**Hand-over note after the customer visit: garden machinery distributor**

They want a robotic lawn mower. It runs on a battery, works alone inside a buried boundary wire and drives back to its dock to charge. The buyers own family gardens, often with slopes, trees and children. They expect to sell 20,000 a year.

**What it has to do**
- Sweep at least 150 m² an hour, before overlap.
- Cut at heights from 20 to 60 mm, set by hand without tools.
- Climb 20 degrees on grass.
- Mow for 2 hours on a charge at an average draw of 60 W. The system voltage is 22.2 V nominal.

**Size and handling**
- At most 560 x 400 x 270 mm and 10 kg.
- One person carries it in one hand. The grip must take 100 N.
- The owner changes blades and battery with a screwdriver.

**Surroundings and safety**
- It stays outside all season, in sun and rain: IPX4.
- IEC 60335-2-107 applies. It must notice an obstacle from any side and notice being lifted, and have a stop control on top. The blades must stand still within 2 seconds.
- Whatever shields the blades must take a 50 N push from the front without touching them.

**What it must fit**
- Their existing dock has two sprung prongs, 30 mm apart and 118 mm above the ground, which give 25.5 V at 2 A.
- They already stock blades: steel, 35 x 18 x 0.6 mm, with two 6.5 mm holes 14 mm apart. The new mower must take these.

**Money**
- They need it at about 160 euros ex works, tooling aside. They said plainly that a dearer machine with more traction or more features won't sell in their shops.

Processes and suppliers are ours to choose.

The designer's answer:

**What a 20 degree lawn asks of the wheels**

I size the drive at the 10 kg limit, or 98 N. On 20 degrees the slope pulls with 98 x sin 20 = 34 N, and I allow 10 N for rolling in grass. Wheels of 203 mm turn 44 N into 44 x 0.1015 / 2 = 2.2 N m each. If one wheel does all the work in a turn, it needs 4.5 N m.

Four driven wheels would grip better, but two more gearmotors don't fit a 160 euro machine. I drive two rear wheels and put the battery between them. With the centre of mass an estimated 71 mm ahead of the axle and 120 mm high, 82 N rests on the driven wheels uphill. They then need a grip of 44 / 82 = 0.54, so the tyres get two staggered rows of twenty lugs.

Each wheel has a bought 42 mm brushless gearmotor, 169:1, rated 2.5 N m with a 4.5 N m peak. At 28 rpm the mower runs at 0.3 m/s.

The axle turns in two 6901 bearings, 9 mm apart between centres. With 82 N on one wheel and 34 N sideways at the ground, the outer one carries (82 x 24.5 + 34 x 101.5) / 9 = 610 N, under its static rating of about 1.5 kN. In bending, the weakest section of the stainless axle is its 10 mm hexagon, drilled for M6, at about 40 MPa.

**Two casters, because one would hit the cutter**

A caster's wheel sweeps a circle of about 62 mm radius round its swivel, and the blade guard has a radius of 101 mm. A single caster on the centre line would need its swivel over 163 mm ahead of the disc, in the middle of the nose, where the charging contacts and boundary coils belong. Two casters, 160 mm apart, fit with swivels only 148 mm ahead and leave about 5 mm to the guard.

Each hangs on one bent 8 mm steel rod, which is stem, arm and axle in one and saves a fork. The stem slides 8 mm in its bush. When the mower is lifted, the caster drops and takes a ring magnet away from a Hall sensor.

**Raising the cutter, not the mower**

Changing the height by lifting the body would put up to 98 N on the user's hand. Motor, guard and disc alone need about 15 N. So the motor sits in a cup that slides in a guide ring, and two 5 mm pins stop it from turning.

A four-start thread of 48 mm lead covers the 40 mm range in 300 degrees, so a pointer can read the height directly. So steep a thread runs back: 15 N x 48 / 2π = 0.11 N m. A sprung ball holds the knob at nine clicks. With 8 N on the ball in a 3 mm seat, it resists 8 x 1.13 x 17 mm = 0.15 N m before friction.

**Blades, disc and guard**

Three stock blades swing on a 127 mm circle and sweep 177 mm. At 0.3 m/s that is about 190 m² an hour. A 55 W motor drives the disc directly at 3,100 rpm. Each blade weighs about 2.3 g and pulls on its screw with some 17 N.

The guard's skirt reaches 3 mm below the blades, and its front teeth stand about 3.4 mm outside the blade tips. Ribs run back along the teeth, since a push from the front loads them there.

**A shell that feels the garden**

A bumper with switches would need several of them to cover every side. I float the whole shell on four spring posts instead, and one magnet under its roof moves over Hall sensors. The posts give about 3 N/mm together, so 7.5 mm of travel takes about 22 N. On level grass the wheels can push with more than that before they slip. Up 20 degrees it takes a grip of (44 + 22) / 82 = 0.8, so the sensors must react earlier.

Six ribs under the roof end the sideways float on the chassis hump, 8.3 mm away. The shell and its cover are ASA, for the sun. The stop button swings on a 44 mm wide hinge, so a blow at either end works the switch.

**Keeping rain out of a box with moving parts**

Boards and motors sit in one closed chassis of glass-filled polypropylene: a tub and an upper half, joined by 17 screws round the rim. The pack has its own bay below, behind a hatch with a gasket. A 3.5 mm sponge cord lies in a 2.3 mm groove, squeezed by 34%. I choose sponge because the caster pockets leave about 200 mm of rim without a screw, and a solid cord would push the joint open there.

The moving cutter is sealed by a rubber bellows, with nothing that slides. Shafts have lip seals, caster stems have caps on O-rings, and a membrane vent lets the box breathe.

**Cells, boards and leads**

Twelve 18650 cells of 3.0 Ah, six in series and two in parallel, give 22.2 V x 6.0 Ah = 133 Wh. Three boards serve power, nose sensors and display; the first also carries an acceleration and turn-rate sensor. The stop switch opens a relay in the motor supply, and the controller reads its second contact.

Leads run in forks on both sides of the cutter well. The cutter's cable has a free loop for its 40 mm of travel. Leads with different pins have different plugs.

**What 20,000 a year does to the shapes**

Housings, wheels and disc are injection moulded, which repays its tools at this volume. Bearing seats are moulded to size, so no housing is machined. General draft is 1 degree; edges where mould halves shut on each other lean 3.5 degrees. Blades and charging contacts are stamped, the disc hub is sintered, and bellows and front bumper are pressed in rubber. Motors, pack, bearings, seals, switches and connectors are bought.

**Putting it together and getting back in**

Wheel drives, casters and cutter go into the tub first, then the main and sensor boards. The upper half is plugged in on long leads and closed. Guard, disc and wheels follow, then battery and hatch. The shell snaps onto its posts, and the blades come last. The owner reaches the blades through one cross-head screw each, and the battery through six.

**Check against the brief**

- Size: met, 504 x 348 x 240 mm of 560 x 400 x 270; the shell's float adds about 8 mm to either side.
- Mass: met, 9 of 10 kg.
- Sweep: met, about 190 m² an hour for 150.
- Cutting height: met, 20 to 60 mm in 5 mm steps.
- Slope: met on torque straight up, 2.2 of 2.5 N m. When one wheel does all the work, 4.5 of 4.5 N m peak leaves nothing for an error in my 10 N of rolling; that must be measured, or the gearmotor be stronger. Grip on wet grass is to be tested.
- Voltage: met, 22.2 V.
- Running time: met with a new pack, 133 Wh / 60 W = 2.2 hours, but missed once over a tenth of its capacity is gone. Cells of 2.6 Ah and the same size cost a little less, but twelve of them would hold 115 Wh and last only 1.9 hours. Six more, in a larger bay, would cure both; I leave them out for cost until the buyer says whether 2 hours must hold for an aged pack.
- Grip: 100 N in its middle gives about 8 MPa in the handle; its screwed roots, and the 21 mm of finger room behind it, are to be tested; if hands don't fit, it must reach further back.
- Blades, battery and dock: met. The stock blades fit, a screwdriver suffices, and the contacts are 30 mm apart with the 118 mm line on their faces. Whether 25.5 V fills the pack has to be measured: the charging diode and leads have only 0.3 V to spare.
- Boundary wire and return to the dock: to be tested.
- Guard: to be tested; I estimate 0.5 mm of movement at 50 N.
- IPX4 and IEC 60335-2-107, with bump and lift sensing, the stop button and the 2 second stop: to be tested. Whoever raises only the back, by its handle, leaves the casters loaded, and their magnets alone would let the blades go on turning. So the controller also reads the acceleration and turn-rate sensor on the main board, and stops them then. A rise of 50 mm at the handle, 380 mm behind the caster axles, tips the mower by asin(50 / 380) = 7.6 degrees, several times the sensor's error of 1 to 2 degrees; how small a rise it can tell from rough or sloping ground has to be tested.
- Price: not costed; quotes must show the 160 euros before release. Two driven wheels, bent caster rods, moulded bearing seats and a single bump magnet serve it.

Weak spots that stay open:
- The chassis joint may open by an estimated 0.2 mm at the casters, which still leaves the cord squeezed by 29%.
- The cutter motor heats a closed box, so a thermistor slows the mower from 90 °C; a heat run must show its pace.
- The wheel arches come close to the tyres when the shell is pushed aslant; the smallest gap must be worked out.
- The cutting height depends on the sprung ball; if knocks turn the knob, the spring must be stronger.

design.py (build123d, millimetres) builds the pieces and their assembly, and ends with product, the parts list, where each made piece names the folder of its shop programs. Its other words: bodies: what moves as one, the first standing still; joins: how the copies of a body hold; joints: a tree, each at 0 in the pose drawn; stops: copies that meet at the end of a range; loops: pins that close a linkage; couples: gears, screws, belts and cables; followers: pushed along until they touch; rolls: how it runs on the floor; springs: their two ends; cables: drawn only; order: each copy with the way it comes from, and how far; show: about six seconds of the product at work; along: threaded on before the wire is fixed; bends: pressed aside as the other moves; yearly: how many are made in a year; spec: the ratings, loads, sizes and flows of such a product; drives: what moves each axis; tools: tool points with their payload. Part 1 of 4:

FILE: design.py
import math
from functools import cache

from build123d import *

# The nose points to -x, and the disc turns about the z axis. Large mouldings are drawn about that axis, at their heights over the lawn.

SIDES = (1, -1)
WALL, SMALL_WALL = 3.5, 3
DRAFT, PIN_DRAFT, SHUT_OFF = 1, 0.55, 3.5  # the last on edges where the halves of a mould shut on each other
GATE_PAD, GATE_POCKET = 8, (11, 0.8)  # the pad that carries a sprue's vestige, and its room in the next piece
GATE_PIP, GATE_ROOM = 2.4, 0.6  # the pip that takes a small sprue; the flat or gap that leaves room for a gate's vestige
CORNER_R, SMALL_CORNER_R, RIB_R = WALL / 2, 1.2, 1  # inside corners of the mouldings
LEAD_IN, LEAD_IN_ANGLE = 2, 20  # of the bores that an O-ring enters
SEAT_GRIP, JOURNAL_GRIP = 0.1, 0.01  # interference of the bearings in their moulded seats, and on the axle
PILOT = {2.9: 2.3, 3.5: 2.8, 3.9: 3.1}  # thread-forming screws in plastic
CLEAR = {2.9: 3.3, 3: 3.4, 3.5: 3.9, 3.9: 4.4, 4: 4.5, 6: 6.6}

# Axes
AXLE_X, TRACK, WHEEL_D = 119, 293, 203
AXLE_Z = WHEEL_D / 2
SWIVEL_X, SWIVEL_Y, TRAIL, CASTER_D, CASTER_W = -148, 80, 18, 88, 39
CASTER_DROP = 8
CUT_Z, CUT_TRAVEL = 40, 20  # cutting height 20 to 60
FLOAT_X, FLOAT_Y = 7.5, 8  # of the shell, each way

# Tub. Outlines are (x, y, corner radius), given for y >= 0.
TUB_HALF = [(-211.5, 0, 440), (-200.5, 84, 12), (-173, 93, 17), (-169, 123.5, 15), (-138, 123.5, 15), (-122.5, 109.3, 20), (223, 109.3, 26)]
POCKET = [(-230, 58.5, 0), (-187, 58.5, 12), (-181, 42.3, 9), (-134, 42.3, 36), (-102.6, 66, 30), (-102.6, 150, 0), (-230, 150, 0)]
SUMP_Z, FLOOR_Z, POCKET_Z, FLANGE_Z, JOINT_Z = 62, 92, 110, 125.5, 130
STEP_X, STEP_R = (79, 90), (96, 111)  # the slope down to the rear floor: at its top, at its foot
FLANGE_W, NOSE_MORE = 6.8, 2.5
GROOVE_OUT, GROOVE_W, GROOVE_DEEP, CORD_D = 0.4, 3.8, 2.3, 3.5  # the cord is of sponge, soft enough for the long spans round the casters
EAR_X, ROUND_EAR_X, EAR_Y, EAR_D, EAR_Z = (-83, -14.7, 68.7, 169), (85.5, 152.5), 121, 8.4, 114
EYE = (-43.8, -120.7)  # open cable eye, on one side only
NOSE_SCREWS = [(-213.5, 0), (-212.3, 29), (-212.3, -29)]
SENSOR_POSTS = [(-175, y) for y in (-27.5, 0, 27.5)]
BOARD_POSTS = [(x, s * 94) for x in (87, 199) for s in SIDES]
DIMPLES = [(214, s * 28) for s in SIDES]
USB, TETHER = (173, 94), (153.3, 95)
CAP_NICKS = [((186, 89.8), (190.5, 92.2)), ((185, 100), (189.5, 98.6))]  # where a nail gets under the service socket's cap
POCKET_RIBS = [((-197, 82), (-188, 78.4)), ((-186.8, 77.9), (-170, 71))]
POCKET_PAD = [(-122, 97), (-117, 97), (-114, 104, 8), (-108, 108), (-119, 108)]

# Battery
HATCH_X, HATCH_Y, HATCH_T, HATCH_EAR_D = (139.5, 210), 83, 5, 11.5
HATCH_SCREWS = [(x, y) for x in (135, 214) for y in (-73, 0, 73)]
HATCH_GATE = (sum(HATCH_X) / 2, 58)  # inside, beside the pad
BAY_X, BAY_Y, BAY_Z = (145, 204.5), 78.6, 108
PACK, PACK_VOLTS = (56, 138, 38), 22.2  # twelve 18650 cells, three wide, two high, two long
PACK_Y, BAY_HOLE = -8, (185, 70)
GASKET_W, GASKET_T, GASKET_SEAT, BATTERY_PAD = 3.5, 3, 2, (48, 120, 8)

# Upper chassis
LID_Z, NOTCH_Z, DECK_Z, CONSOLE_Z = 133, 138, 152, 206
DOME_D, DOME_Z = 31, 166  # over the caster caps
HUMP_HALF = [(-63, 63, 60), (212, 63, 20)]
NECK_D, NECK_Z = 20, (190, 209)
LCD_X, LCD, WINDOW, WINDOW_T, WINDOW_OPENING, WINDOW_GASKET_T = 83, (36, 62, 7), (38, 64), 1.5, (30, 56), 3
KEYS = [(x, y) for x in (121, 138) for y in (-27, -9, 9, 27)]
KEY, KEY_Z, KEY_SWITCH_H, KEY_PLAY, KEYPAD_H, KEYPAD_SQUEEZE = (11, 13), 209, 5.1, 0.4, 6.2, 0.7
MAIN_SWITCH, SWITCH_PANEL, VENT, VENT_D = (124, 49), 2, (150, -80), 7
DISPLAY_SCREWS = [*((59, s * 36) for s in SIDES), *((x, y) for x in (108, 151) for y in (-36, 0, 36))]
STOP_X, STOP, STOP_Z, BEZEL_Z, PLUNGER_Z, PLUNGER_STROKE = 182, (26, 58), 240, 228, 216, 4
STOP_ARM, STOP_FOOT, STOP_FLANGE = 29, 4.5, 1.8  # the button's hinge lies so far ahead of its middle, and so far over the console
STOP_TONGUE, STOP_STUB = 44, (4, 3.3)  # width of the hinge; diameter and length of the stub at each end
BEZEL_SCREWS, BEZEL_FOOT = [(STOP_X, s * 39) for s in SIDES], 4.7
ELECTRODES, TERMINAL = [(STOP_X + dx, -49) for dx in (-6, 6)], (0.8, 7.5, 9)  # ring terminal: thickness, place and length of its barrel
SEAL_WASHER_T, FLANGE_GASKET_T, FLANGE_LIFT = 0.5, 0.8, 0.6  # the gaskets under bought flanges: free and fitted

# Boards
BOARD_T, BOARD_CORNER, MAIN_Z, SENSOR_Z, DISPLAY_Z = 1.6, 3, 127, 143, 190.4
MAIN_BOARD, SENSOR_BOARD, DISPLAY_BOARD = (143, 124, 200), (-162, 40, 133), (105, 102, 82)  # centre x, length, width
BAY_POSTS, BOARD_RESTS = [(150, s * 24) for s in SIDES], [(84, s * 37) for s in SIDES]  # more supports of the main board
MOTION_SENSOR, MOTION_SENSOR_AT = (3, 2.5, 0.9), (120, 0)  # on the main board; it notices when only the back is raised

# Connectors (length, width, height of the socket, height with its plug) and their places; leads with unlike pins have unlike plugs
MOTOR_PLUG, CUTTER_PLUG, POWER_PLUG = (15.6, 7.4, 9.9, 17.6), (18.6, 7.4, 9.9, 17.6), (9.6, 7.4, 9.9, 17.6)
PACK_PLUG, CHARGE_PLUG = (12.6, 7.4, 9.9, 17.6), (9.6, 4.4, 9.9, 17.6)
SENSOR_PLUG, STOP_PLUG, SERVICE_PLUG, SIGNAL_PLUG, RAIN_PLUG = ((length, 5.8, 7, 9.8) for length in (27.4, 17.4, 14.9, 12.4, 7.4))
PORTS = {"right motor": (90, 24), "left motor": (90, -24), "cutter": (90, 1.5), "battery": (170, 42), "switch": (149, 44), "charge": (90, -47), "sensors": (90, 47),
         "display": (150, -42), "stop": (158, 2), "rain": (182, -36), "service": (170, -50), "sensor board": (-150, 24), "display board": (151, -18)}
HARNESS_Y, FLOOR_RIBS, FLOOR_RIB_Z = 70, (-70, 0), 104  # the harnesses lie in forks on two cross ribs

# Handle and charging contacts
HANDLE_PATH, HANDLE_W, HANDLE_Z = [(223.2, 63.5), (249.8, 53.8)], 11.5, 106
HANDLE_SCREWS = [(235, s * 59.2) for s in SIDES]
HOLDER_HALF, HOLDER_Z = [(-218, 26, 20), (-213.5, 57, 1), (-205.2, 57, 1), (-207.9, 26, 0)], 110.5
CONTACT_Y, CONTACT_W, CONTACT_T, CONTACT_X, TAB_W = 15, 12, 0.8, -217.6, 6.3
CONTACT, CONTACT_PIN, CONTACT_PIN_AT = (12.4, 8.6, 25), 2.4, 4.6  # depth of the face, start and end of the tab
SEALANT_X = -204.1  # the inside of the nose at the tabs

# Wheel drive, along the axle from the face of the tub's collar
COLLAR_Y, COLLAR_D, COLLAR_BORE = 117, 49, 42.6
HOUSING, HOUSING_T, HOUSING_FLOOR = 50, 7.6, 3.6
HOUSING_SCREWS = [(a * 21, b * 17) for a in SIDES for b in SIDES]
HOUSING_NOTCHES, COLLAR_FLAT = [(a * 16, b * HOUSING / 2) for a in SIDES for b in SIDES], 21
GEAR_D, GEAR_FACE, GEAR_L, GEAR_PILOT, GEAR_PCD, MOTOR_L, GEAR_RATIO = 42, -9, 48, 25, 36, 42, 169
AXLE_D, AXLE_BEARING, BEARING_AT, CLIP_AT, SEAL_AT, NOSE_AT = 12, (12, 24, 6), (2, 11), 17, 18.5, 24
AXLE_SEAL = (12, 26, 5)
AXLE_COLLAR, TANG_T, TANG_PLAY, TANG_AT, CLIP_D, CLIP_W = (16, -6.5), 4, 0.1, 0, 11.5, 1.1
HEX_AF, HEX_AT, AXLE_END = 10, 26, 40

# Wheel, about the middle of its tread
TREAD_W, TYRE_R, RIM_R, LUGS, LUG_W, LUG_L = 31, 95.5, 91.5, 20, (7, 4.5), 14
WEB_AT, HUB_AT = (3.5, 7), (-3.5, 13)
TRIM_R, TRIM_AT, TRIM_SCREW_R, PLUG_D = 90, 21.5, 30, 13

# Caster
ROD_D, ROD_BEND, ROD_OUT, ROD_END, ROD_CHAMFER = 8, 12, 32, 24, 0.5
STEM_TAP, STEM_DRILL = 9, (3.3, 11.5)  # for M4
ARM_Z, BUSH_Z, SLEEVE_Z, STEM_Z, THRUST_Z = 96, 122, 142, 153, 159  # the bush guides the stem over four diameters
BUSH_D, BUSH_FLANGE, SLEEVE_D, STEM_PLAY, CAP_SCREW_X, CAP_EAR_T = 14, 23.4, 12, 0.3, 18, 3.5  # the plated stem drops freely, also in the cold
LIFT_MAGNET, LIFT_MAGNET_Z, LIFT_SENSOR_R = (15, 20, 5), 139.8, 16  # a ring, level with its Hall sensor on the lawn
CAP_RING_Z = BUSH_Z - 3.8
CASTER_BEARING, CASTER_BEARING_AT, CASTER_SEAT, SEAT_LAND = (8, 22, 7), 11, 6.5, 2.5

# Cutter, at the drawn cutting height
BLADE, BLADE_HOLE, BLADE_PITCH, PIVOT_R, BLADE_ANGLES = (35, 18, 0.6), 6.5, 14, 63.5, (60, 180, 300)
DISC_R, DISH_R, PAD_R, PAD_W = 72.5, 60, 49.5, 36
INSERT, INSERT_BOSS = (5.6, 8), 12  # the M4 heat-set insert's hole and length
PAD_Z, DISH_Z, HUB_Z, HUB_L, HUB_FLOOR, HUB_AF, HUB_PLAY = CUT_Z + 1, CUT_Z + 5.7, CUT_Z + 8.7, 9, 2.5, 22, 0.05
GUARD_R, GUARD_NOTCHES, GUARD_PITCH = 101.3, 11, 8
GUARD_SLOTS = [(60.2, 68.6, -36), (74.8, 84.8, -22)]  # from y, to y, round end at x
GUARD_MOUTH, FINGER_RIB = 53.5, ((-63.5, 51.5), (-57.5, 58.5))
GUARD_FRAME, GUARD_RIB_T, GUARD_RIB_H, SPOKE_H = 55, 2.2, 11, 5.5  # ribs on the guard's top
SKIRT_Z, GUARD_Z, CUP_Z, MOTOR_Z, CUP_TOP = CUT_Z - 3, CUT_Z + 16, CUT_Z + 18.5, CUT_Z + 26.5, CUT_Z + 120
CUP_D, CUTTER, CUTTER_PCD, SHAFT_D, SHAFT_FLAT = 76, (57, 47), 45, 12, 5
CUP_WINDOW_X, CUP_WINDOW_Z = (4, 22), [(72, 108), (116, 150)]  # the motor's heat leaves through them
WELL_D, WELL_Z, GUIDE_SCREW_R, NUT_SCREW_X = 107, 116, 63, 49
GUIDE_LOW, GUIDE_SEAT, GUIDE_RIB_Z, GUIDE_Z = 99, WELL_Z + 2, 130, 137
BELLOWS_T, BELLOWS_LIP_R, CUFF_Z, CUFF_T, FOLD_R, FOLD_H, FOLDS = 1.2, 34.5, CUP_Z + 7.5, 2.6, 52, 4.3, 11
RIM_BEAD, CUFF_BEAD = 0.6, 0.85  # by so much each is squeezed
GUIDE_PIN, PIN_Y, PIN_Z, PIN_GRIP, PIN_LAND = (5, 75), 50, GUIDE_SEAT + SMALL_WALL, 0.1, 5.5
THREAD_D, THREAD_DEEP, LEAD, STARTS, THREAD_Z = 40, 2, 48, 4, (134, 187)  # the whole range takes 300 degrees
KNOB_D, KNOB_FOOT, KNOB_Z, KNOB_AF, KNOB_WEB = 42, CONSOLE_Z + 0.5, 231, 10, 217
KNOB_CORNER, SPINDLE_GATE_R = 2, 3.5  # the corners of the spindle's square, and its gate on the square's end
HEIGHT_STEP, DETENT_R, DETENT_BALL, DETENT_SEAT = 5, 17, 4, 3  # a tick and a click for each step
CABLE_HOLE, RING_SEAT = (24, 14), 1.15

# Skin of the shell. Each station: the rim (x, y), the belt line (inward, z), the shoulder and the brow (x, y, z), the edge of the flat top (x, y).
RIM_Z, ROOF_Z = 50, 227  # heights
STATIONS = [
    ((-241.6, 0), (6, 153), (-206, 0, 169), (-150, 0, 211), (-55, 0)),
    ((-238, 48), (6, 153), (-203, 42, 169), (-148, 32, 211), (-55, 22)),
    ((-228.5, 90), (7, 153), (-194, 76, 168), (-141, 58, 211), (-53, 42)),
    ((-210.5, 125), (8, 155), (-179, 101, 168), (-129, 78, 211), (-47, 57)),
    ((-184, 146.5), (8.5, 159), (-158, 114, 170), (-112, 91, 212), (-36, 68)),
    ((-150, 157.5), (10, 165), (-130, 122, 175), (-90, 101, 214), (-21, 75)),
    ((-105, 163.5), (12, 176), (-92, 131, 185), (-61, 112, 217), (-2, 79)),
    ((-55, 169), (10, 191), (-46, 141, 199), (-25, 122, 221), (21, 81)),
    ((0, 173.7), (6.5, 207), (5, 150, 213), (18, 131, 224), (48, 82)),
    ((55, 173.9), (5.5, 218), (57, 155, 222), (64, 135, 226), (80, 82)),
    ((115, 173.7), (5.5, 221), (115, 156, 224), (116, 136, 226), (120, 82)),
    ((168, 173.8), (5.5, 219), (166, 156, 223), (162, 136, 226), (158, 82)),
    ((204, 174), (5.5, 213), (200, 155, 221), (192, 135, 226), (184, 81)),
    ((226.5, 173.6), (5.5, 208), (216, 153, 219), (206, 133, 225), (199, 79)),
    ((237.5, 162), (6, 206), (225, 146, 218), (214, 127, 225), (208, 75)),
    ((246, 141), (6, 206), (231, 130, 218), (220, 114, 225), (213, 67)),
    ((251, 106), (5.5, 207), (236, 99, 220), (225, 87, 226), (216, 52)),
    ((253.3, 55), (5, 208), (239, 52, 221), (228, 46, 226), (217, 27)),
    ((253.8, 0), (5, 208), (240, 0, 221), (229, 0, 226), (217, 0))]
COVER_IN, COVER_OUT = -0.4, -3.4  # the cover lies over the skin
TOP_Z = ROOF_Z - COVER_OUT
ARCH_R, ARCH_Z, FENDER_X, CORNER_Z = 110, 96, 19, 147
SHELL_END = FENDER_X + 12  # of the flanks, at the roof
SHELL_HALF = [(-300, 200, 0), (SHELL_END, 200, 0), (SHELL_END, 133, 5), (213, 133, 3), (226, 103, 20)]
COVER_HALF = [(-235, 0, 420), (-226.5, 76, 26), (-176, 116, 70), (FENDER_X, 153, 14)]
WINDOW_HALF = [(-37, 37, 30), (52, 37, 3), (52, 61, 6), (211, 61, 8)]  # for the console
TOWERS = [(x, s * y, z) for x, y, z in ((-221, 64, 136.5), (-112, 118.5, 169.5), (15, 138, 201.5), (192.5, 120.7, 207.5)) for s in SIDES]  # cover screws
TOWER_D, TOWER_BORE, TOWER_SEAT, TOWER_WEB = 9.6, 6.8, 2.6, 2
COVER_BOSS, TAIL_BOSS, TOWER_CLEAR = 6, 6.2, 3.6  # bores and holes (ISO 273 coarse) take up the shrinkage between towers 400 apart
SHELL_RIBS = [((-240, 64), (-224.6, 64), 139), ((-240, 39), (-229, 39), 100), ((-241, 2), (-230, 2), 82), ((-112, 166), (-112, 122), 172), ((-112.1, 166), (-112.1, 147), 90),
              ((-9, 175), (-9, 118), 196), ((-9.1, 175), (-9.1, 163), 110), ((15, 134.5), (15, 112), 208), ((189, 120.7), (85, 120.7), 213), ((211, 131), (222.5, 104), 211)]  # from, to, lower edge; straight ribs
FLOAT_STOP, FLOAT_STOP_Z = (16, 28, 2), 196  # face, length, thickness and lower edge of the ribs that end the float
FLOAT_STOP_X, FLOAT_STOP_Y, FLOAT_STOP_ANGLE = (0, 160), 70, 135  # two beside each flank of the hump, one aslant before it
PORT_X, PORT_Y, SILL_Z, PORT_Z = -231, 33, 98, (104, 128)  # recess and window for the dock's prongs
BUMP_MAGNET, MAGNET_Z, MAGNET_BOSS, SPRUE = (-160, 0), 156, 23, (-45, 0)
STRIP_H, STRIP_T, STRIP_END = 30, 6.2, (-53, -39)
STRIP_LIP, STRIP_LIP_END = (6.5, 2), (-38, -34)  # under the shell's rim: how far it reaches in, and its thickness
TAIL_X, TAIL_END, TAIL_Z, TAIL_LEAN = 240, 156.5, 190, 4.6
TAIL_ROWS = [(0, 256.5, 96), (45, 256.5, 96), (85, 256.3, 96), (112, 254.6, 98), (135, 250.7, 112), (147, 247.2, 128), (157, 242.4, 148)]  # y, back, lower edge
TAIL_NOTCH, TAIL_VENTS = (66, 85, 140), (146, 158, 170)  # half widths and height of the notch for the handle; heights of the vents
TAIL_SCREWS = [(x, s * y) for x, y in ((232.8, 149), (243.5, 46)) for s in SIDES]

# Spring posts (x, y, foot)
POSTS = [(-80, -84, NOTCH_Z), (183, 86, DECK_Z + 4), (183, -86, DECK_Z + 4), (-80, 84, NOTCH_Z)]
POST_SPRING, POST_BEND, POST_BALL, BALL_D, SOCKET_D = (16, 2.5, 38), 16, 52, 10, 15  # spring: outside, wire, length
STUD_D, STUD_L = POST_SPRING[0] - 2 * POST_SPRING[1] + 0.1, 7  # at the floor of the groove that the end coils are screwed into
STUD_PITCH, STUD_RIDGE, STUD_START, FOOT_KEY = 2.9, 0.55, 25, (7, 1.2)
BALL_NECK, BALL_UNDER, SOCKET_MOUTH, SOCKET_HOOK = 6.2, 9.2, 8.3, -1.8
SOCKET_BOSS, SOCKET_SEAT, SOCKET_ROOT, SOCKET_TOP, FINGER_T, FINGER_SLIT = 7.7, 3, 5.8, 9.8, 1.6, 2  # the slit at its root

# Console frame and lids
FRAME_HALF, FRAME_Z, FRAME_LOW = [(-53, 52, 14), (46, 73, 60), (216, 73, 14)], 233, 219.5
FRAME_SCREWS = [(x, s * y) for x, y in ((22, 43), (100, 65.5)) for s in SIDES]
HINGE_Z, KNUCKLE_D, KNUCKLE_L, PIN_D, LID_TOP, LID_OPEN = 236.5, 6.6, 56, 3, 238.5, 116
HINGE_LUG, HINGE_PIN_L, CATCH_MAGNET, CATCH_Z, CATCH_GAP = 10, 20, (6, 2), 233.6, 0.3
CATCHES = [(8, 45), (144, 63.6)]  # of the height lid, of the panel lid
HEIGHT_HINGE_X, PANEL_HINGE_X = -43, 46.5
LID_GATE = (16, 0)  # its pip hangs free over a well of the frame
HEIGHT_LID_HALF, PANEL_LID_HALF = [(4.5, 46, 8), (78, 56, 8)], [(4.5, 71, 8), (106, 71, 8)]
KNOB_WELL_D, PANEL_WELL, STOP_WELL = 67, (56, 147, 58), (156, 208, 56)


def slope(degrees):
    return math.tan(math.radians(degrees))


def polar(r, degrees):
    return r * math.cos(math.radians(degrees)), r * math.sin(math.radians(degrees))


def whole(half):
    """Both halves of an outline that is symmetric about y = 0."""
    return [*half, *((x, -y, r) for x, y, r in reversed(half) if y)]


def on_side(corners, side):
    return [(x, side * y, *rest) for x, y, *rest in corners]


def rect(x0, x1, y0, y1, r=0):
    return [(x0, y0, r), (x1, y0, r), (x1, y1, r), (x0, y1, r)]


def pad(x, y, length, width, r=0):
    return rect(x - length / 2, x + length / 2, y - width / 2, y + width / 2, r)


def strip(a, b, width):
    """A narrow rectangle from a to b."""
    across = (Vector(*b) - Vector(*a)).normalized().cross(Vector(0, 0, width / 2))
    return [(p[0] + s * across.X, p[1] + s * across.Y, 0) for p, s in ((a, 1), (b, 1), (b, -1), (a, -1))]


def hexagon(af):
    return [(*polar(af / math.sqrt(3), a), 0) for a in range(0, 360, 60)]


def outline(corners, z=0, grow=0):
    """A closed wire through corners (x, y) or (x, y, radius), moved outward by grow."""
    if sum(a[0] * b[1] - a[1] * b[0] for a, b in zip(corners, [*corners[1:], corners[0]])) < 0:
        corners = corners[::-1]
    points, up, bends = [Vector(c[0], c[1], z) for c in corners], Vector(0, 0, 1), []
    for k, corner in enumerate(corners):
        come, go = (points[k] - points[k - 1]).normalized(), (points[(k + 1) % len(points)] - points[k]).normalized()
        turn = math.atan2(come.cross(go).Z, come.dot(go))
        out = (come + go).normalized().cross(up)
        tip = points[k] + out * (grow / math.cos(turn / 2))
        r = max(corner[2] + math.copysign(1, turn) * grow, 0.2) if corner[2:] and corner[2] else 0
        run = r * abs(math.tan(turn / 2))
        bends.append((tip - come * run, tip - out * math.copysign(r / math.cos(turn / 2) - r, turn), tip + go * run) if r else (tip,))
    edges = []
    for bend, following in zip(bends, [*bends[1:], bends[0]]):
        if len(bend) == 3:
            edges.append(Edge.make_three_point_arc(*bend))
        if (following[0] - bend[-1]).length > 1e-6:
            edges.append(Edge.make_line(bend[-1], following[0]))
    return Wire(edges)


def sketch(corners, z=0, grow=0):
    return Face(outline(corners, z, grow))


def section(points):
    """A half section (radius, z) to revolve."""
    return Plane.XZ * sketch(points)


def prism(corners, z0, z1, grow=0, draft=DRAFT):
    """An outline drawn from z0 to z1, narrowing by the draft."""
    if not draft:
        return Solid.extrude(sketch(corners, z0, grow), (0, 0, z1 - z0))
    return Solid.make_loft([outline(corners, z0, grow), outline(corners, z1, grow - abs(z1 - z0) * slope(draft))], ruled=True)


def peg(spot, d, z0, z1, draft=DRAFT):
    """A round boss or hole, d across at z0, narrowing toward z1."""
    plane, high = Plane((spot[0], spot[1], z0), x_dir=(1, 0, 0), z_dir=(0, 0, z1 - z0)), abs(z1 - z0)
    return Solid.make_cone(d / 2, d / 2 - high * slope(draft), high, plane) if draft else Solid.make_cylinder(d / 2, high, plane)


def bore(spot, d, z0, z1):
    return peg(spot, d, z0, z1, 0)


def lead_in(d, z):
    """The cone at the lower mouth z of a bore."""
    return peg(CENTRE, d, z + LEAD_IN, z, -LEAD_IN_ANGLE)


def across_y(corners, y0, y1):
    """A side view (x, z) drawn from y0 to y1."""
    return Plane.XZ * prism(corners, -y0, -y1, draft=0)


def cut(solids):
    add(solids, mode=Mode.SUBTRACT)


def keep(solid):
    add(solid, mode=Mode.INTERSECT)


def edges_at(part, z):
    return [e for e in part.edges() if all(abs(e.position_at(t).Z - z) < 1e-4 for t in (0, 0.5, 1))]


def roots(part, z):
    """The inside corners in which walls, ribs and bosses rise from the level faces at z."""
    floors = part.faces().filter_by(Plane.XY).filter_by_position(Axis.Z, z - 1e-3, z + 1e-3)
    rising = {e for f in part.faces() if (f.center().Z - z) * floors[0].normal_at().Z > 1e-3 for e in f.edges()}
    return [e for f in floors for e in f.edges() if e in rising]


def dished(pocket, z, r):
    """A pocket whose floor at z has round corners."""
    return pocket.fillet(r, edges_at(pocket, z))


def around(solids, angles):
    return [Rot(0, 0, a) * s for a in angles for s in (solids if isinstance(solids, list) else [solids])]


CENTRE = (0, 0)
TUB = whole(TUB_HALF)
RIM = whole([(TUB_HALF[0][0] - NOSE_MORE, *TUB_HALF[0][1:]), *TUB_HALF[1:]])
EARS = [(x, s * EAR_Y) for x in (*EAR_X, *ROUND_EAR_X) for s in SIDES]
SWIVELS = [(SWIVEL_X, s * SWIVEL_Y) for s in SIDES]
CAP_SCREWS = [(x + s * CAP_SCREW_X, y) for x, y in SWIVELS for s in SIDES]
GUIDE_SCREWS = [polar(GUIDE_SCREW_R, a) for a in (45, 135, 225, 315)]
GUIDE_PINS = [(0, s * PIN_Y) for s in SIDES]
NUT_SCREWS = [(s * NUT_SCREW_X, 0) for s in SIDES]
MOTOR_SCREWS, GUARD_SCREWS = ([polar(CUTTER_PCD / 2, a + k * 120) for k in range(3)] for a in (0, 60))
GEAR_SCREWS = [polar(GEAR_PCD / 2, a) for a in (0, 90, 180, 270)]
TRIM_SCREWS = [polar(TRIM_SCREW_R, a) for a in (30, 150, 270)]
AXLES = [Pos(AXLE_X, s * COLLAR_Y, AXLE_Z) * Rot(-90 * s, 0, 0) for s in SIDES]
WHEELS = [Pos(AXLE_X, s * TRACK / 2, AXLE_Z) * Rot(-90 * s, 0, 0) for s in SIDES]
HEIGHT_MARKS = [180 - h * 360 / LEAD for h in range(-CUT_TRAVEL, CUT_TRAVEL + 1, HEIGHT_STEP)]  # where the knob points, from the lowest cut up
DETENT, DETENT_Z = polar(DETENT_R, 180), CONSOLE_Z + math.sqrt(DETENT_BALL ** 2 - DETENT_SEAT ** 2) / 2
CASTERS = [Pos(x + TRAIL, y, CASTER_D / 2) * Rot(-90 * s, 0, 0) for (x, y), s in zip(SWIVELS, SIDES)]


# ---------------------------------------------------------------- shell

def meridian(station):
    """The control points from the rim up to the flat top: a line, three rounded knuckles, a line."""
    rim, (inward, high), shoulder, brow, top = station
    foot, b, c, end = Vector(*rim, RIM_Z), Vector(shoulder), Vector(brow), Vector(*top, ROOF_Z)
    a = Vector(*rim, high) + (Vector(b.X, b.Y) - Vector(rim)).normalized() * inward
    return [foot, a + (foot - a).normalized() * 16, a, (a + b) / 2, b, (b + c) / 2, c, (c + end) / 2, end]


def bearing_of(rows, i, j):
    """The way round the shell at a control point, and the lengths of the steps before and after it."""
    before, after = rows[i][j] - rows[i - 1][j], rows[(i + 1) % len(rows)][j] - rows[i][j]
    return (before.normalized() * after.length + after.normalized() * before.length).normalized(), before.length, after.length


@cache
def net(depth):
    """All meridians round the shell, so deep under its outer face."""
    half = [meridian(s) for s in STATIONS]
    rows, sunk = [*half, *([Vector(p.X, -p.Y, p.Z) for p in row] for row in half[-2:0:-1])], []
    for i, row in enumerate(rows):
        legs = [bearing_of(rows, i, j)[0].cross(row[k + 1] - row[k]).normalized() for j, k in ((0, 0), (1, 0), (3, 2), (5, 4), (7, 6))]
        mitres = [(a + b) / (1 + a.dot(b)) for a, b in zip(legs[1:], legs[2:])]
        ways = [Vector(legs[0].X, legs[0].Y), legs[1], mitres[0], legs[2], mitres[1], legs[3], mitres[2], legs[4], Vector(legs[4].X, legs[4].Y, -1)]
        sunk.append([p + way * depth for p, way in zip(row, ways)])
    return sunk


@cache
def skin(depth):
    """The solid within the shell's outer face, or within a face so deep under it."""
    rows, faces = net(depth), []
    for i, row in enumerate(rows):
        k = (i + 1) % len(rows)
        leave = [p + (w := bearing_of(rows, i, j))[0] * (w[2] / 3) for j, p in enumerate(row)]
        reach = [p - (w := bearing_of(rows, k, j))[0] * (w[1] / 3) for j, p in enumerate(rows[k])]
        faces += [Face.make_bezier_surface([r[a:b + 1] for r in (row, leave, reach, rows[k])]) for a, b in ((0, 1), (1, 3), (3, 5), (5, 7), (7, 8))]
    rims = [Face(Wire([e for f in faces for e in edges_at(f, z)])) for z in (RIM_Z, ROOF_Z - depth)]
    return Solid(Shell(faces + rims))


def arch():
    return along_y(AXLE_X, ARCH_Z, 2 * ARCH_R, -200, 200)


def beside(y):
    """Everything further out than y, on both sides."""
    return [prism(on_side(rect(-300, 300, y, 220), s), 20, 250, draft=0) for s in SIDES]


def port(grow):
    """The recess in the nose, or the wall round it."""
    return dished(prism(rect(-260, PORT_X, -PORT_Y, PORT_Y, 3), SILL_Z - grow, 200, grow - 1, draft=-0.6), SILL_Z - grow, CORNER_R + grow)


def port_window():
    return Plane.YZ * prism(rect(7 - PORT_Y, PORT_Y - 7, *PORT_Z, 4), PORT_X - 2, PORT_X + 7)


def tower_holes():
    """Where the cover's bosses enter the shell."""
    return [peg((x, y), TOWER_BORE, z + TOWER_SEAT + TOWER_WEB, 235, draft=-0.5) for x, y, z in TOWERS]


def rib(a, b, z, thick=1.2):
    """A rib that hangs from the roof down to z."""
    return prism(strip(a, b, thick), z, 235, draft=-0.5)


def float_stops():
    """T-shaped ribs under the roof. They land on the hump of the upper chassis before a wheel arch can reach its tyre."""
    (face, length, thick), (nose, flank, r) = FLOAT_STOP, HUMP_HALF[0]
    near = FLOAT_STOP_Y - (flank - r)
    half = [(near, face / 2, 0), (near + thick, face / 2, 0), (near + thick, thick / 2, RIB_R), (near + length, thick / 2, 0)]
    stop = prism(whole(half), FLOAT_STOP_Z, 235, draft=-0.5)
    return [Pos(x, s * (flank - r)) * Rot(0, 0, s * a) * stop for s in SIDES for x, a in ((nose + r, FLOAT_STOP_ANGLE), *((x, 90) for x in FLOAT_STOP_X))]


def gate_pocket(z):
    """In an underside at z, over the sprue's vestige on the piece below."""
    return peg(SPRUE, GATE_POCKET[0], z - 0.1, z + GATE_POCKET[1], draft=30)


def make_shell():
    balls = [((x, y), z + POST_BALL) for x, y, z in POSTS]
    with BuildPart() as inside:
        add([peg((x, y), TOWER_D, z, 235, draft=-0.5) for x, y, z in TOWERS])
        add([peg(spot, SOCKET_D + 4, z, 235, draft=-0.6) for spot, z in balls])  # these end at the ball's middle, so that the socket's fingers can open
        add(peg(BUMP_MAGNET, MAGNET_BOSS, MAGNET_Z, 235, draft=-0.6))
        add([peg(spot, 6.4, ROOF_Z - 10, 235, draft=-1) for spot in FRAME_SCREWS])
        add([rib(*on_side(ends, s), z) for s in SIDES for *ends, z in SHELL_RIBS])
        add(float_stops())
        cut([peg(spot, SOCKET_D + 0.2, z, 235, PIN_DRAFT) for spot, z in balls])
        add([peg(spot, 6.6, z + SOCKET_TOP, 235, draft=-0.6) for spot, z in balls])
        cut([bore(BUMP_MAGNET, 19.2, MAGNET_Z, MAGNET_Z + 5), peg(BUMP_MAGNET, 18, MAGNET_Z + 5, 235, 0.6)])
    with BuildPart() as hollow:
        add(skin(WALL))
        cut(port(WALL))
        fillet([e for e in edges_at(hollow.part, SILL_Z - WALL) if e.geom_type != GeomType.LINE], CORNER_R)
        cut(inside.part)
        curves = hollow.edges().filter_by(GeomType.BSPLINE)
        fillet([e for e in curves if all(abs(math.dist(tuple(e @ t)[:2], BUMP_MAGNET) - MAGNET_BOSS / 2) < 1 for t in (0, 0.5, 1))], CORNER_R)
    with BuildPart() as shell:
        add(skin(0))
        add([peg(spot, 9, ROOF_Z, ROOF_Z - COVER_IN) for spot in FRAME_SCREWS] + [peg(SPRUE, GATE_PAD, ROOF_Z, ROOF_Z - COVER_IN)])
        cut(hollow.part)
        keep(prism(whole(SHELL_HALF), ROOF_Z + 1, 40, draft=SHUT_OFF))
        cut([arch() & side for side in beside(135)])
        cut([port(0), port_window(), prism(whole(WINDOW_HALF), 215, 235, 0.6)])
        cut(tower_holes())
        cut([solid for x, y, z in TOWERS for solid in (peg((x, y), 6.4, z, z + TOWER_SEAT), bore((x, y), TOWER_CLEAR, z, z + 6))])
        cut([bore(spot, PILOT[2.9], ROOF_Z - 8.5, 235) for spot in FRAME_SCREWS])
        cut([bore(spot, PILOT[2.9], z + SOCKET_TOP, min(z + SOCKET_TOP + 14, ROOF_Z - 1.2)) for spot, z in balls])
    return shell.part


def cover_edge():
    """What is open under the cover: the wheel arches, and the tail below the bumper line."""
    tail = [(TAIL_X - 6, 154.5), (TAIL_X - 0.6, 157.5), (TAIL_X - 0.6, 200), (280, 200)]
    return [arch(), prism(rect(AXLE_X, 280, -200, 200), 20, CORNER_Z, draft=0), prism([*tail, *on_side(tail[::-1], -1)], TAIL_Z, 100, draft=-0.6)]


def fender_front(z):
    """The front edge of each fender leans forward from the wheel arch."""
    return FENDER_X - (z - CORNER_Z) * slope(SHUT_OFF)


def cover_plan(z):
    """The cover's edge at height z."""
    nose, ((x0, y0, _), (x1, y1, r)), grow = COVER_HALF[:3], COVER_HALF[2:4], 0.5 - (TOP_Z + 1 - z) * slope(0.6)
    x = fender_front(z) + grow
    return outline(whole([*nose, (x, y1 + (x - x1) * (y1 - y0) / (x1 - x0), r), (x, 200, 0), (300, 200, 0)]), z, grow)


def make_cover():
    feet = [((x, y), z + TOWER_SEAT + TOWER_WEB) for x, y, z in TOWERS] + [(spot, TAIL_Z) for spot in TAIL_SCREWS]
    with BuildPart() as hollow:
        add(skin(COVER_IN))
        cut([peg(spot, TAIL_BOSS if z == TAIL_Z else COVER_BOSS, z, 235, draft=-0.5) for spot, z in feet])
    with BuildPart() as cover:
        add(skin(COVER_OUT))
        cut(hollow.part)
        keep(Solid.make_loft([cover_plan(TOP_Z + 1), cover_plan(100)], ruled=True))
        for opening in cover_edge():
            cut(opening)
        cut([prism(whole(WINDOW_HALF), 215, 235, 1.2), gate_pocket(ROOF_Z - COVER_IN)])
        cut([bore(spot, PILOT[2.9], z, z + (19 if z == TAIL_Z else 13)) for spot, z in feet])
        cut([bore(spot, CLEAR[2.9], 220, 235) for spot in FRAME_SCREWS])
    return cover.part


def rim_band(z0, z1, outer, inner):
    """A band round the skirt between two heights, between two depths under the skin."""
    def ring(z, depth):
        half = [row[0] + (row[1] - row[0]) * ((z - RIM_Z) / (row[1].Z - RIM_Z)) for row in net(depth)[:9]]
        return [*(Vector(p.X, -p.Y, z) for p in half[:0:-1]), *(Vector(p.X, p.Y, z) for p in half)]

    def band(z, out):
        a, b = ring(z, out), ring(z, inner)
        return Wire([Edge.make_spline(a), Edge.make_line(a[-1], b[-1]), Edge.make_spline(b[::-1]), Edge.make_line(b[0], a[0])])
    return Solid.make_loft([band(z0, outer[0]), band(z1, outer[1])], ruled=True)


def make_front_bumper():
    (reach, thick), (inner_end, outer_end) = STRIP_LIP, STRIP_LIP_END
    with BuildPart() as lip:
        add(rim_band(RIM_Z - thick, RIM_Z, (-1.5, -1.5), reach))
        keep(prism(whole([(-260, 180, 0), (outer_end, 180, 0), (outer_end, 167, 0), (inner_end, 163, 0), (inner_end, 100, 0)]), 40, 100, draft=0))
    with BuildPart() as bumper:
        add(rim_band(RIM_Z, RIM_Z + STRIP_H, (-STRIP_T, 1 - STRIP_T), -0.1))
        keep(prism(whole([(-260, 180, 0), (-120, 180, 0), (-120, 170, 0), (STRIP_END[0], 173.2, 0), (STRIP_END[0] + 0.5, 171.4, 0), (STRIP_END[1], 172.4, 0), (STRIP_END[1], 100, 0)]), 40, 100, draft=0))
        add(lip.part)
    return bumper.part


def tail_dish(wall):
    """The rear bumper's outer form, or the room in it, running on past its front and top."""
    def cross(y, back, low):
        lean = min(TAIL_LEAN, back - TAIL_X - 1.4)
        corners = [(TAIL_X - 6, low + wall - 0.3), (back - wall, low + wall + 0.6, min(back - TAIL_X + 2, 14) - wall), (back - wall, TAIL_Z - 24, 60), (back - wall - lean, TAIL_Z + 1), (TAIL_X - 6, TAIL_Z + 1)]
        return Pos(0, y, 0) * (Plane.XZ * outline(corners))
    return Solid.make_loft([cross(*r) for r in [*((-y, b, z) for y, b, z in TAIL_ROWS[:0:-1]), *TAIL_ROWS]])


def tail_notch():
    narrow, wide, high = TAIL_NOTCH
    return Plane.YZ * prism([(-wide - 4, 88), (wide + 4, 88), (narrow, high, 10), (-narrow, high, 10)], 230, 262, draft=-1)


def tail_vents():
    return [Plane.YZ * prism([(s * y, z + dz, 1.5) for y, dz in ((88 + 6 * k, -8), (134, 2), (134, 6), (88 + 6 * k, -4))], 240.5, 262, draft=-2) for k, z in enumerate(TAIL_VENTS) for s in SIDES]


def tail_tabs():
    """Lugs at the top of the rear bumper, drawn toward the nose, each on two gussets."""
    solids = []
    for (x, y), back in zip(TAIL_SCREWS, (242, 242, 250.5, 250.5)):
        wedge = across_y([(x - 4.6, TAIL_Z - 2), (back, TAIL_Z - 2), (back + 1.4, TAIL_Z - 16), (back - 0.6, TAIL_Z - 16)], y - 6, y + 6)
        solids.append(Plane.YZ * prism(rect(y - 4.9, y + 4.9, TAIL_Z - 2.9, TAIL_Z + 1), back, x - 4.6, draft=PIN_DRAFT))
        solids += [(Plane.YZ * prism(pad(y + s * 3.9, TAIL_Z - 9, 1.8, 16), back + 2, x - 4.6, draft=PIN_DRAFT)) & wedge for s in SIDES]
    return solids


def make_rear_bumper():
    with BuildPart() as bumper:
        add(tail_dish(0))
        cut(tail_dish(WALL))
        keep(Plane.YZ * prism(rect(-TAIL_END, TAIL_END, 80, TAIL_Z + 3), TAIL_X + 0.3, 270))
        cut(tail_notch())
        cut(tail_vents())
        add(tail_tabs())
        keep(prism(rect(220, 270, -160, 160), 80, TAIL_Z, draft=0))
        cut([bore(spot, CLEAR[2.9], TAIL_Z - 4, TAIL_Z + 1) for spot in TAIL_SCREWS])
    return bumper.part


def frame_wells():
    """The openings for the knob, the panel and the stop button."""
    return [pad(0, 0, KNOB_WELL_D, KNOB_WELL_D, KNOB_WELL_D / 2 - 0.5), *(rect(x0, x1, -y, y, 6) for x0, x1, y in (PANEL_WELL, STOP_WELL))]


def along_y(x, z, d, y0, y1):
    return Plane.XZ * bore((x, z), d, -y0, -y1)


def make_console_frame():
    lug_y = KNUCKLE_L / 2 + 0.3
    with BuildPart() as frame:
        add(prism(whole(FRAME_HALF), TOP_Z, FRAME_Z, draft=15))
        add([prism(well, TOP_Z, FRAME_LOW, 2.6) for well in frame_wells()])
        fillet(roots(frame.part, TOP_Z), SMALL_CORNER_R)
        cut([prism(well, FRAME_LOW, FRAME_Z + 1, draft=-1) for well in frame_wells()])
        for x in (HEIGHT_HINGE_X, PANEL_HINGE_X):
            lug = [(x - 3.7, FRAME_Z - 1), (x + 3.7, FRAME_Z - 1), (x + 3.45, STOP_Z, 3.3), (x - 3.45, STOP_Z, 3.3)]
            rest = [(x - 8.6, FRAME_Z - 1), (x - 2, FRAME_Z - 1), (x - 2, FRAME_Z), (x - 3.87, FRAME_Z, SMALL_CORNER_R), (x - 4, STOP_Z), (x - 6, STOP_Z)]
            add([across_y(lug, s * lug_y, s * (KNUCKLE_L / 2 + HINGE_LUG)) for s in SIDES])
            add(across_y(rest, 1 - KNUCKLE_L / 2, KNUCKLE_L / 2 - 1))  # the open lid leans on this
            cut(along_y(x, HINGE_Z, PIN_D - 0.04, -KNUCKLE_L, KNUCKLE_L))
        add([peg(spot, CATCH_MAGNET[0] + 2.6, FRAME_Z - 1, CATCH_Z) for spot in CATCHES])
        cut([bore(spot, CATCH_MAGNET[0] + 0.2, CATCH_Z, CATCH_Z - CATCH_MAGNET[1]) for spot in CATCHES])
        cut([*(bore(spot, CLEAR[2.9], TOP_Z, FRAME_Z) for spot in FRAME_SCREWS), gate_pocket(TOP_Z)])
    return frame.part


def finger_notches(half):
    """Across both sides of a lid, near its free end."""
    return pad(half[-1][0] - 32, 0, 26, 160)


def lid(half, hinge_x, catch):
    """A lid about its hinge line."""
    low, top, spot, face = FRAME_Z - HINGE_Z, LID_TOP - HINGE_Z, (catch[0] - hinge_x, catch[1]), CATCH_Z + CATCH_GAP - HINGE_Z
    with BuildPart() as part:
        add(prism(whole(half), low, top, draft=3))
        fillet(edges_at(part.part, top), 2)
        cut(prism(whole(half), low, top - 2.4, -2.2, 3))
        add([along_y(0, 0, KNUCKLE_D, -KNUCKLE_L / 2, KNUCKLE_L / 2), across_y(rect(0, 6.5, -1.2, top), -KNUCKLE_L / 2, KNUCKLE_L / 2)])
        cut(along_y(0, 0, PIN_D + 0.3, -KNUCKLE_L, KNUCKLE_L))
        cut(prism(finger_notches(half), low, top - 2.4, draft=3))
        add([peg(spot, CATCH_MAGNET[0] + 2.6, top - 2, face), peg(LID_GATE, GATE_PIP, low, top - 2, draft=-DRAFT)])
        cut(bore(spot, CATCH_MAGNET[0] + 0.2, face, face + CATCH_MAGNET[1]))
    return part.part


def make_height_lid():
    return lid(HEIGHT_LID_HALF, HEIGHT_HINGE_X, CATCHES[0])


def make_panel_lid():
    return lid(PANEL_LID_HALF, PANEL_HINGE_X, CATCHES[1])


def spring_stud(play=0):
    """It stands on z = 0. The spring is screwed onto it, so that a ridge lies between each two of its end coils."""
    root, crest = STUD_D / 2 - play, STUD_D / 2 + STUD_RIDGE - play / 4
    groove = section([(root, 2 * play - 0.7), (crest + 0.1, play - 1.35), (crest + 0.1, 1.35 - play), (root, 0.7 - 2 * play)])
    turn = Solid.sweep(groove, Wire([Edge.make_helix(STUD_PITCH, STUD_PITCH, crest)]), is_frenet=True)
    with BuildPart() as stud:
        revolve(section([(0, 0), (crest, 0), (crest, STUD_L - 1.2), (root - 0.6, STUD_L), (0, STUD_L)]))
        for k in range(-1, math.ceil(STUD_L / STUD_PITCH) + 1):
            cut(Pos(0, 0, k * STUD_PITCH) * Rot(0, 0, STUD_START) * turn)
    return stud.part


def make_post_foot():
    """z = 0 is the foot of the spring. A hexagon keeps it from turning in the chassis."""
    af, deep = FOOT_KEY
    with BuildPart() as foot:
        add([spring_stud(), prism(hexagon(af), 0, -deep, draft=0)])
        cut(peg(CENTRE, CLEAR[3.9] - 0.1, -deep, STUD_L, -PIN_DRAFT))
    return foot.part


def make_post_ball():
    """z = 0 is the top of the spring. Under its equator the ball steps back, by a shoulder of 50 degrees, to a smaller one about the same centre."""
    neck, centre, r = BALL_NECK / 2, POST_BALL - POST_SPRING[2], BALL_D / 2
    with BuildPart() as post:
        with Locations((0, 0, centre)):
            Sphere(r)
        revolve(section([(0, centre - r - 1), (r + 1, centre - r - 1), (r + 1, centre - 0.1 + 1 / slope(50)), (0, centre - 0.1 - r / slope(50))]), mode=Mode.SUBTRACT)
        with Locations((0, 0, centre)):
            Sphere(BALL_UNDER / 2)
        revolve(section([(0, 0), (8.5, 0), (8.5, 2.5), (4.6, 2.5, 1), (neck, 6, 4), (neck, centre), (0, centre)]))
        add(Rot(180, 0, 0) * spring_stud())
        revolve(section([(0, -STUD_L), (3, -STUD_L), (2.9, 0), (1.7, 4), (1.55, centre + 1.5), (0, centre + 1.5)]), mode=Mode.SUBTRACT)
    return post.part


def socket_slits():
    return around(prism(pad(0, 0, SOCKET_D + 2, FINGER_SLIT), SOCKET_ROOT, -7, draft=-SHUT_OFF), (45, 135))


def make_post_socket():
    """About the middle of the ball. Four fingers let it in at 40 N, and hold its shoulder with over 100 N."""
    r, mouth, rim = BALL_D / 2 + 0.05, SOCKET_MOUTH / 2, SOCKET_D / 2 - 0.15
    with BuildPart() as socket:
        revolve(section([(r + 0.4, -5.4), (r + FINGER_T - 0.05, -5.4), (r + FINGER_T + 0.1, SOCKET_ROOT), (rim, SOCKET_ROOT), (rim - 0.1, SOCKET_TOP), (r + 0.15, SOCKET_TOP),
                         (r, SOCKET_HOOK + 0.7), (mouth, SOCKET_HOOK), (mouth, SOCKET_HOOK - 0.6)]))
        cut(socket_slits())
        add([bore(CENTRE, SOCKET_BOSS, SOCKET_SEAT, SOCKET_ROOT), peg(CENTRE, SOCKET_BOSS, SOCKET_ROOT, SOCKET_TOP, PIN_DRAFT), *around(prism(pad(0, 0, 2 * r + 2, FINGER_SLIT - 0.1), SOCKET_ROOT, SOCKET_TOP), (45, 135))])
        cut(prism(rect(rim - GATE_ROOM + 0.1, rim + 1, -5, 5), SOCKET_ROOT, SOCKET_TOP, draft=-DRAFT))  # flat for the gate
        cut([ball(BALL_D + 0.06) & bore(CENTRE, BALL_D, 0, SOCKET_ROOT), ball(BALL_UNDER + 0.06)])
        cut([peg(CENTRE, 5.9, 2, SOCKET_TOP - 2, PIN_DRAFT), bore(CENTRE, CLEAR[2.9], 2, SOCKET_TOP)])
    return socket.part


def coil(outer, wire, length):
    with BuildPart() as spring:
        revolve(section(rect(outer / 2 - wire, outer / 2, 0, length)))
    return spring.part


def make_post_spring():
    """The creases between its end coils are drawn, where the ridges of the studs lie."""
    creases = spring_stud(0.08)
    with BuildPart() as spring:
        add(coil(*POST_SPRING))
        cut([creases, Pos(0, 0, POST_SPRING[2]) * Rot(180, 0, 0) * creases])
    return spring.part

def make_post_boot():
    folds = [(9.9 if k % 2 == 0 else 12.6, -2 - 3.5 * k) for k in range(11)]
    with BuildPart() as boot:
        revolve(section([(7, 3.5), (9.9, 3.5), *folds, *((r - 1.2, z) for r, z in folds[::-1]), (8.05, 0), (8.05, 2.5), (7, 2.5)]))
    return boot.part


# ---------------------------------------------------------------- chassis

def tub_form(wall):
    """The tub's outside, or the room that lies a wall within it."""
    rise, fall = FLOOR_Z - SUMP_Z, STEP_X[1] - STEP_X[0]
    run, spread = fall / rise, (STEP_R[1] - STEP_R[0]) / rise
    top = FLOOR_Z + wall
    x, r = STEP_X[0] + wall * (math.hypot(1, run) - run), STEP_R[0] + wall * (math.hypot(1, spread) - spread)
    with BuildPart() as form:
        add(prism(TUB, JOINT_Z, SUMP_Z + wall, -wall))
        if not wall:
            fillet(edges_at(form.part, SUMP_Z), 2.5)
        cut(across_y([(-240, top), (x, top, CORNER_R + wall), (x + 40 * run, top - 40), (-240, top - 40)], -140, 140))
        revolve(section([(0, top), (r, top, 6 + wall), (r + 40 * spread, top - 40), (0, top - 40)]), mode=Mode.SUBTRACT)
        cut([dished(prism(on_side(POCKET, s), POCKET_Z + wall, 80, wall, draft=-2), POCKET_Z + wall, CORNER_R + wall) for s in SIDES])
        if wall:  # both floors and the pockets' roofs meet the walls in a round corner
            front, roofs = edges_at(form.part, top), edges_at(form.part, POCKET_Z + wall)
            fillet([*edges_at(form.part, SUMP_Z + wall), *(e for e in front if e.center().X < 0), *(e for e in roofs if abs(e.center().Y) > TUB_HALF[-1][1])], CORNER_R)
    return form.part


def hatch_form(z0, z1, grow, draft=DRAFT):
    """The battery hatch with its six ears."""
    middle = sum(HATCH_X) / 2
    ears = [rect(*sorted((x + math.copysign(HATCH_EAR_D / 2, x - middle), middle)), y - HATCH_EAR_D / 2, y + HATCH_EAR_D / 2, HATCH_EAR_D / 2 - 0.3) for x, y in HATCH_SCREWS]
    return [prism(corners, z0, z1, grow, draft) for corners in (rect(*HATCH_X, -HATCH_Y, HATCH_Y, 0.8), *ears)]


def bay(grow):
    return dished(prism(rect(*BAY_X, -BAY_Y, BAY_Y, 3), SUMP_Z + 1, BAY_Z + grow, grow, draft=0.8), BAY_Z + grow, SMALL_CORNER_R + grow / 2)


def bay_housing():
    """The walls round the battery, on the seat of its hatch."""
    top = SUMP_Z + HATCH_T + WALL
    with BuildPart() as housing:
        add([bay(WALL), *hatch_form(SUMP_Z, top, 2.9)])
        fillet(roots(housing.part, top), 0.7)
    return housing.part


def ear_plans():
    """The screw ears round the joint, each a rounded tongue from the wall."""
    r = EAR_D / 2
    tongues = [[(x - r, math.copysign(112, y), 0), (x + r, math.copysign(112, y), 0), (x + r, y + math.copysign(r, y), r - 0.1), (x - r, y + math.copysign(r, y), r - 0.1)] for x, y in [*EARS, EYE]]
    return tongues + [[(226, y - r, 0), (x + r, y - r, r - 0.1), (x + r, y + r, r - 0.1), (226, y + r, 0)] for x, y in HANDLE_SCREWS] + [rect(CONTACT_X + 0.2, -208, -34, 34, 3)]


def hollow_posts():
    """Tall screw posts (place, foot, top, diameter of the core that hollows them from below)."""
    return [*((p, SUMP_Z, MAIN_Z, 5.4) for p in BOARD_POSTS), *((p, FLOOR_Z, SENSOR_Z, 4.6) for p in SENSOR_POSTS), *((p, FLOOR_Z, GUIDE_SEAT, 4.2) for p in GUIDE_SCREWS)]


def post_cores():
    return [peg(p, d, foot, top - 14, draft=0.7) for p, foot, top, d in hollow_posts()]


def contact_slots():
    return [Plane.YZ * prism(pad(s * CONTACT_Y, FLANGE_Z - 0.6, TAB_W + 0.7, 1.2), -212, -203, draft=0) for s in SIDES]


def make_tub():
    deep, floor, well = COLLAR_Y - TUB_HALF[-1][1] + 1.6, FLOOR_Z + WALL, WELL_D / 2 + 3.1
    with BuildPart() as room:
        add(tub_form(WALL))
        cut(bay_housing())
        cut([peg(p, 6.4, SUMP_Z + 19, SUMP_Z, draft=-1) for p in HATCH_SCREWS] + [peg(p, 9, SUMP_Z + 14, SUMP_Z, draft=-1) for p in DIMPLES])
        cut([peg(p, 6.4, top, foot, draft=-1) for p, foot, top, _ in hollow_posts()])
        cut([*(peg(p, 6.4, MAIN_Z, BAY_Z, draft=-1) for p in BAY_POSTS), *(prism(pad(*p, 4, 2.2), MAIN_Z, FLOOR_Z, draft=-0.6) for p in BOARD_RESTS)])
        cut([peg(p, d, z, POCKET_Z, draft=-1) for p in SWIVELS for d, z in ((BUSH_D + 5, BUSH_Z - 2), (BUSH_FLANGE - 0.6, CAP_RING_Z - 1.8))])  # with a shoulder under the cap's O-ring
        cut([peg(p, 6.4, BUSH_Z, POCKET_Z, draft=-1) for p in CAP_SCREWS])
        cut([prism(pad(*USB, 19.6, 12.4, 1), SUMP_Z + 14, SUMP_Z, draft=-1), peg(TETHER, 9.6, SUMP_Z + 9, SUMP_Z, draft=-1)])
        cut([prism(strip(a, b, 1.8), FLOOR_RIB_Z, FLOOR_Z, draft=-1) for s in SIDES for a, b in (((-168, s * 27.5), (-38, s * 20)), *(((x, s * 23), (x, s * 107)) for x in FLOOR_RIBS))])
        cut([prism(pad(x, s * HARNESS_Y + d, 6, 2), FLOOR_RIB_Z + 8, FLOOR_Z, draft=-0.6) for x in FLOOR_RIBS for s in SIDES for d in (-3.8, 3.8)])
        cut([prism(pad(AXLE_X + 2, s * 64, 44, 2), AXLE_Z - 13, SUMP_Z, draft=-0.6) - along_y(AXLE_X, AXLE_Z, GEAR_D + 0.6, -70, 70) for s in SIDES])  # saddles under the gearboxes
    with BuildPart() as tub:
        add(tub_form(0))
        add([prism(RIM, JOINT_Z, FLANGE_Z, FLANGE_W), *(prism(plan, JOINT_Z, FLANGE_Z) for plan in ear_plans())])
        fillet(roots(tub.part, FLANGE_Z), RIB_R)
        add([peg(p, EAR_D - 0.4, FLANGE_Z, EAR_Z) for p in [*EARS, EYE]])
        add([prism(strip((x + d, math.copysign(107.5, y)), (x + d, y), 1.5), FLANGE_Z, EAR_Z + 2) for x, y in [*EARS[:2 * len(EAR_X)], EYE] for d in (-2.9, 2.9)])
        for place in AXLES:  # collars for the axle housings
            add([place * s for s in (peg(CENTRE, COLLAR_D - 0.3, 0, -deep, draft=-1), *(peg(p, 7, 0, -deep, draft=-1) for p in HOUSING_SCREWS))])
        add([prism(pad(AXLE_X, s * (COLLAR_Y - deep / 2), 12, deep), FLANGE_Z + 1, AXLE_Z + 17, draft=0) for s in SIDES])
        add([prism(pad(AXLE_X, s * (COLLAR_Y - deep / 2), COLLAR_FLAT, deep), AXLE_Z - 19, AXLE_Z - COLLAR_D / 2, draft=0) for s in SIDES])
        add([prism(on_side(plan, s), POCKET_Z, POCKET_Z - 1) for plan in (POCKET_PAD, *(strip(*ends, 4) for ends in POCKET_RIBS)) for s in SIDES])
        cut(room.part)
        add([peg(p, 6.4, top, JOINT_Z - 1, draft=-1) for p, _, top, _ in hollow_posts() if top > JOINT_Z])
        revolve(section([(0, FLOOR_Z + 1), (well + 2.5, FLOOR_Z + 1), (well + 2.5, floor), (well + 0.2, floor, CORNER_R), (well, WELL_Z), (0, WELL_Z)]))
        add(around(prism(rect(WELL_D / 2 + 2, GUIDE_SCREW_R - 2, -0.9, 0.9), WELL_Z - 2, FLOOR_Z + 1, draft=-0.6), (45, 135, 225, 315)))
        cut([peg(CENTRE, WELL_D, FLOOR_Z + WALL, WELL_Z + 1, draft=-0.6), bore(CENTRE, WELL_D, FLOOR_Z - 1, FLOOR_Z + WALL)])
        cut([bay(0), *hatch_form(SUMP_Z, SUMP_Z + HATCH_T, 0.3), bore(BAY_HOLE, 12.2, BAY_Z - 1, BAY_Z + 4)])
        add(prism(rect(BAY_X[0] - 1, BAY_X[0] + 22, PACK_Y + PACK[1] / 2 + 0.2, PACK_Y + PACK[1] / 2 + 2.4), BAY_Z + 1, BAY_Z - 14))  # stops the pack short of its plug
        groove = prism(TUB, JOINT_Z, JOINT_Z - GROOVE_DEEP, GROOVE_OUT + GROOVE_W / 2) - prism(TUB, JOINT_Z, JOINT_Z - GROOVE_DEEP, GROOVE_OUT - GROOVE_W / 2, -1)
        cut(dished(groove, JOINT_Z - GROOVE_DEEP, 0.6))
        cut([place * s for place in AXLES for s in (peg(CENTRE, COLLAR_BORE + 0.2, 0, -13, draft=0.6), *(bore(p, PILOT[3.5], 0, -9.3) for p in HOUSING_SCREWS))])
        cut([*post_cores(), *(bore(p, PILOT[2.9], top, top - 11) for p, _, top, _ in hollow_posts()), *(bore(p, PILOT[2.9], BUSH_Z, BUSH_Z - 8.5) for p in CAP_SCREWS)])
        cut([bore(p, PILOT[2.9], MAIN_Z, BAY_Z + WALL) for p in BAY_POSTS])
        cut([*(bore(p, PILOT[3.9], JOINT_Z, EAR_Z + 2) for p in EARS), *(bore(p, PILOT[2.9], SUMP_Z, SUMP_Z + 17) for p in HATCH_SCREWS), bore(EYE, 4.4, JOINT_Z, EAR_Z)])
        cut([*(bore(p, CLEAR[3.9], JOINT_Z, FLANGE_Z) for p in HANDLE_SCREWS), *(bore(p, CLEAR[2.9], JOINT_Z, FLANGE_Z) for p in NOSE_SCREWS), *contact_slots()])
        cut([*(peg(p, BUSH_D, BUSH_Z - 2, POCKET_Z - 1, PIN_DRAFT) for p in SWIVELS), *(peg(p, 5, SUMP_Z, SUMP_Z + 12) for p in DIMPLES), peg(TETHER, 5.6, SUMP_Z, SUMP_Z + 7)])
        cut([peg(p, BUSH_D + 2 * RIB_R, BUSH_Z - 2, BUSH_Z - 3.2, draft=45) for p in SWIVELS])  # lead-in for the bush
        # seat of the service socket's cap, and the panel with four pairs of slots in the nose
        cut([prism(pad(*USB, 21, 19, 3), SUMP_Z, SUMP_Z + 1), prism(rect(148.5, 191, USB[1] - 5.5, USB[1] + 6.5, 5.5), SUMP_Z, SUMP_Z + 1), prism(pad(*USB, 15.6, 8.4), SUMP_Z, SUMP_Z + 15, draft=0)])
        cut([prism(strip(*ends, 1.4), SUMP_Z, SUMP_Z + 1.8) for ends in CAP_NICKS])
        cut([prism(rect(-206, -166, -37.5, 37.5), FLOOR_Z, FLOOR_Z + 0.3), *(prism(pad(x, s * y, 1.2, 4), FLOOR_Z, FLOOR_Z + 1.5) for x in (-204.3, -202.1) for y in (6.4, 27) for s in SIDES)])
    return tub.part
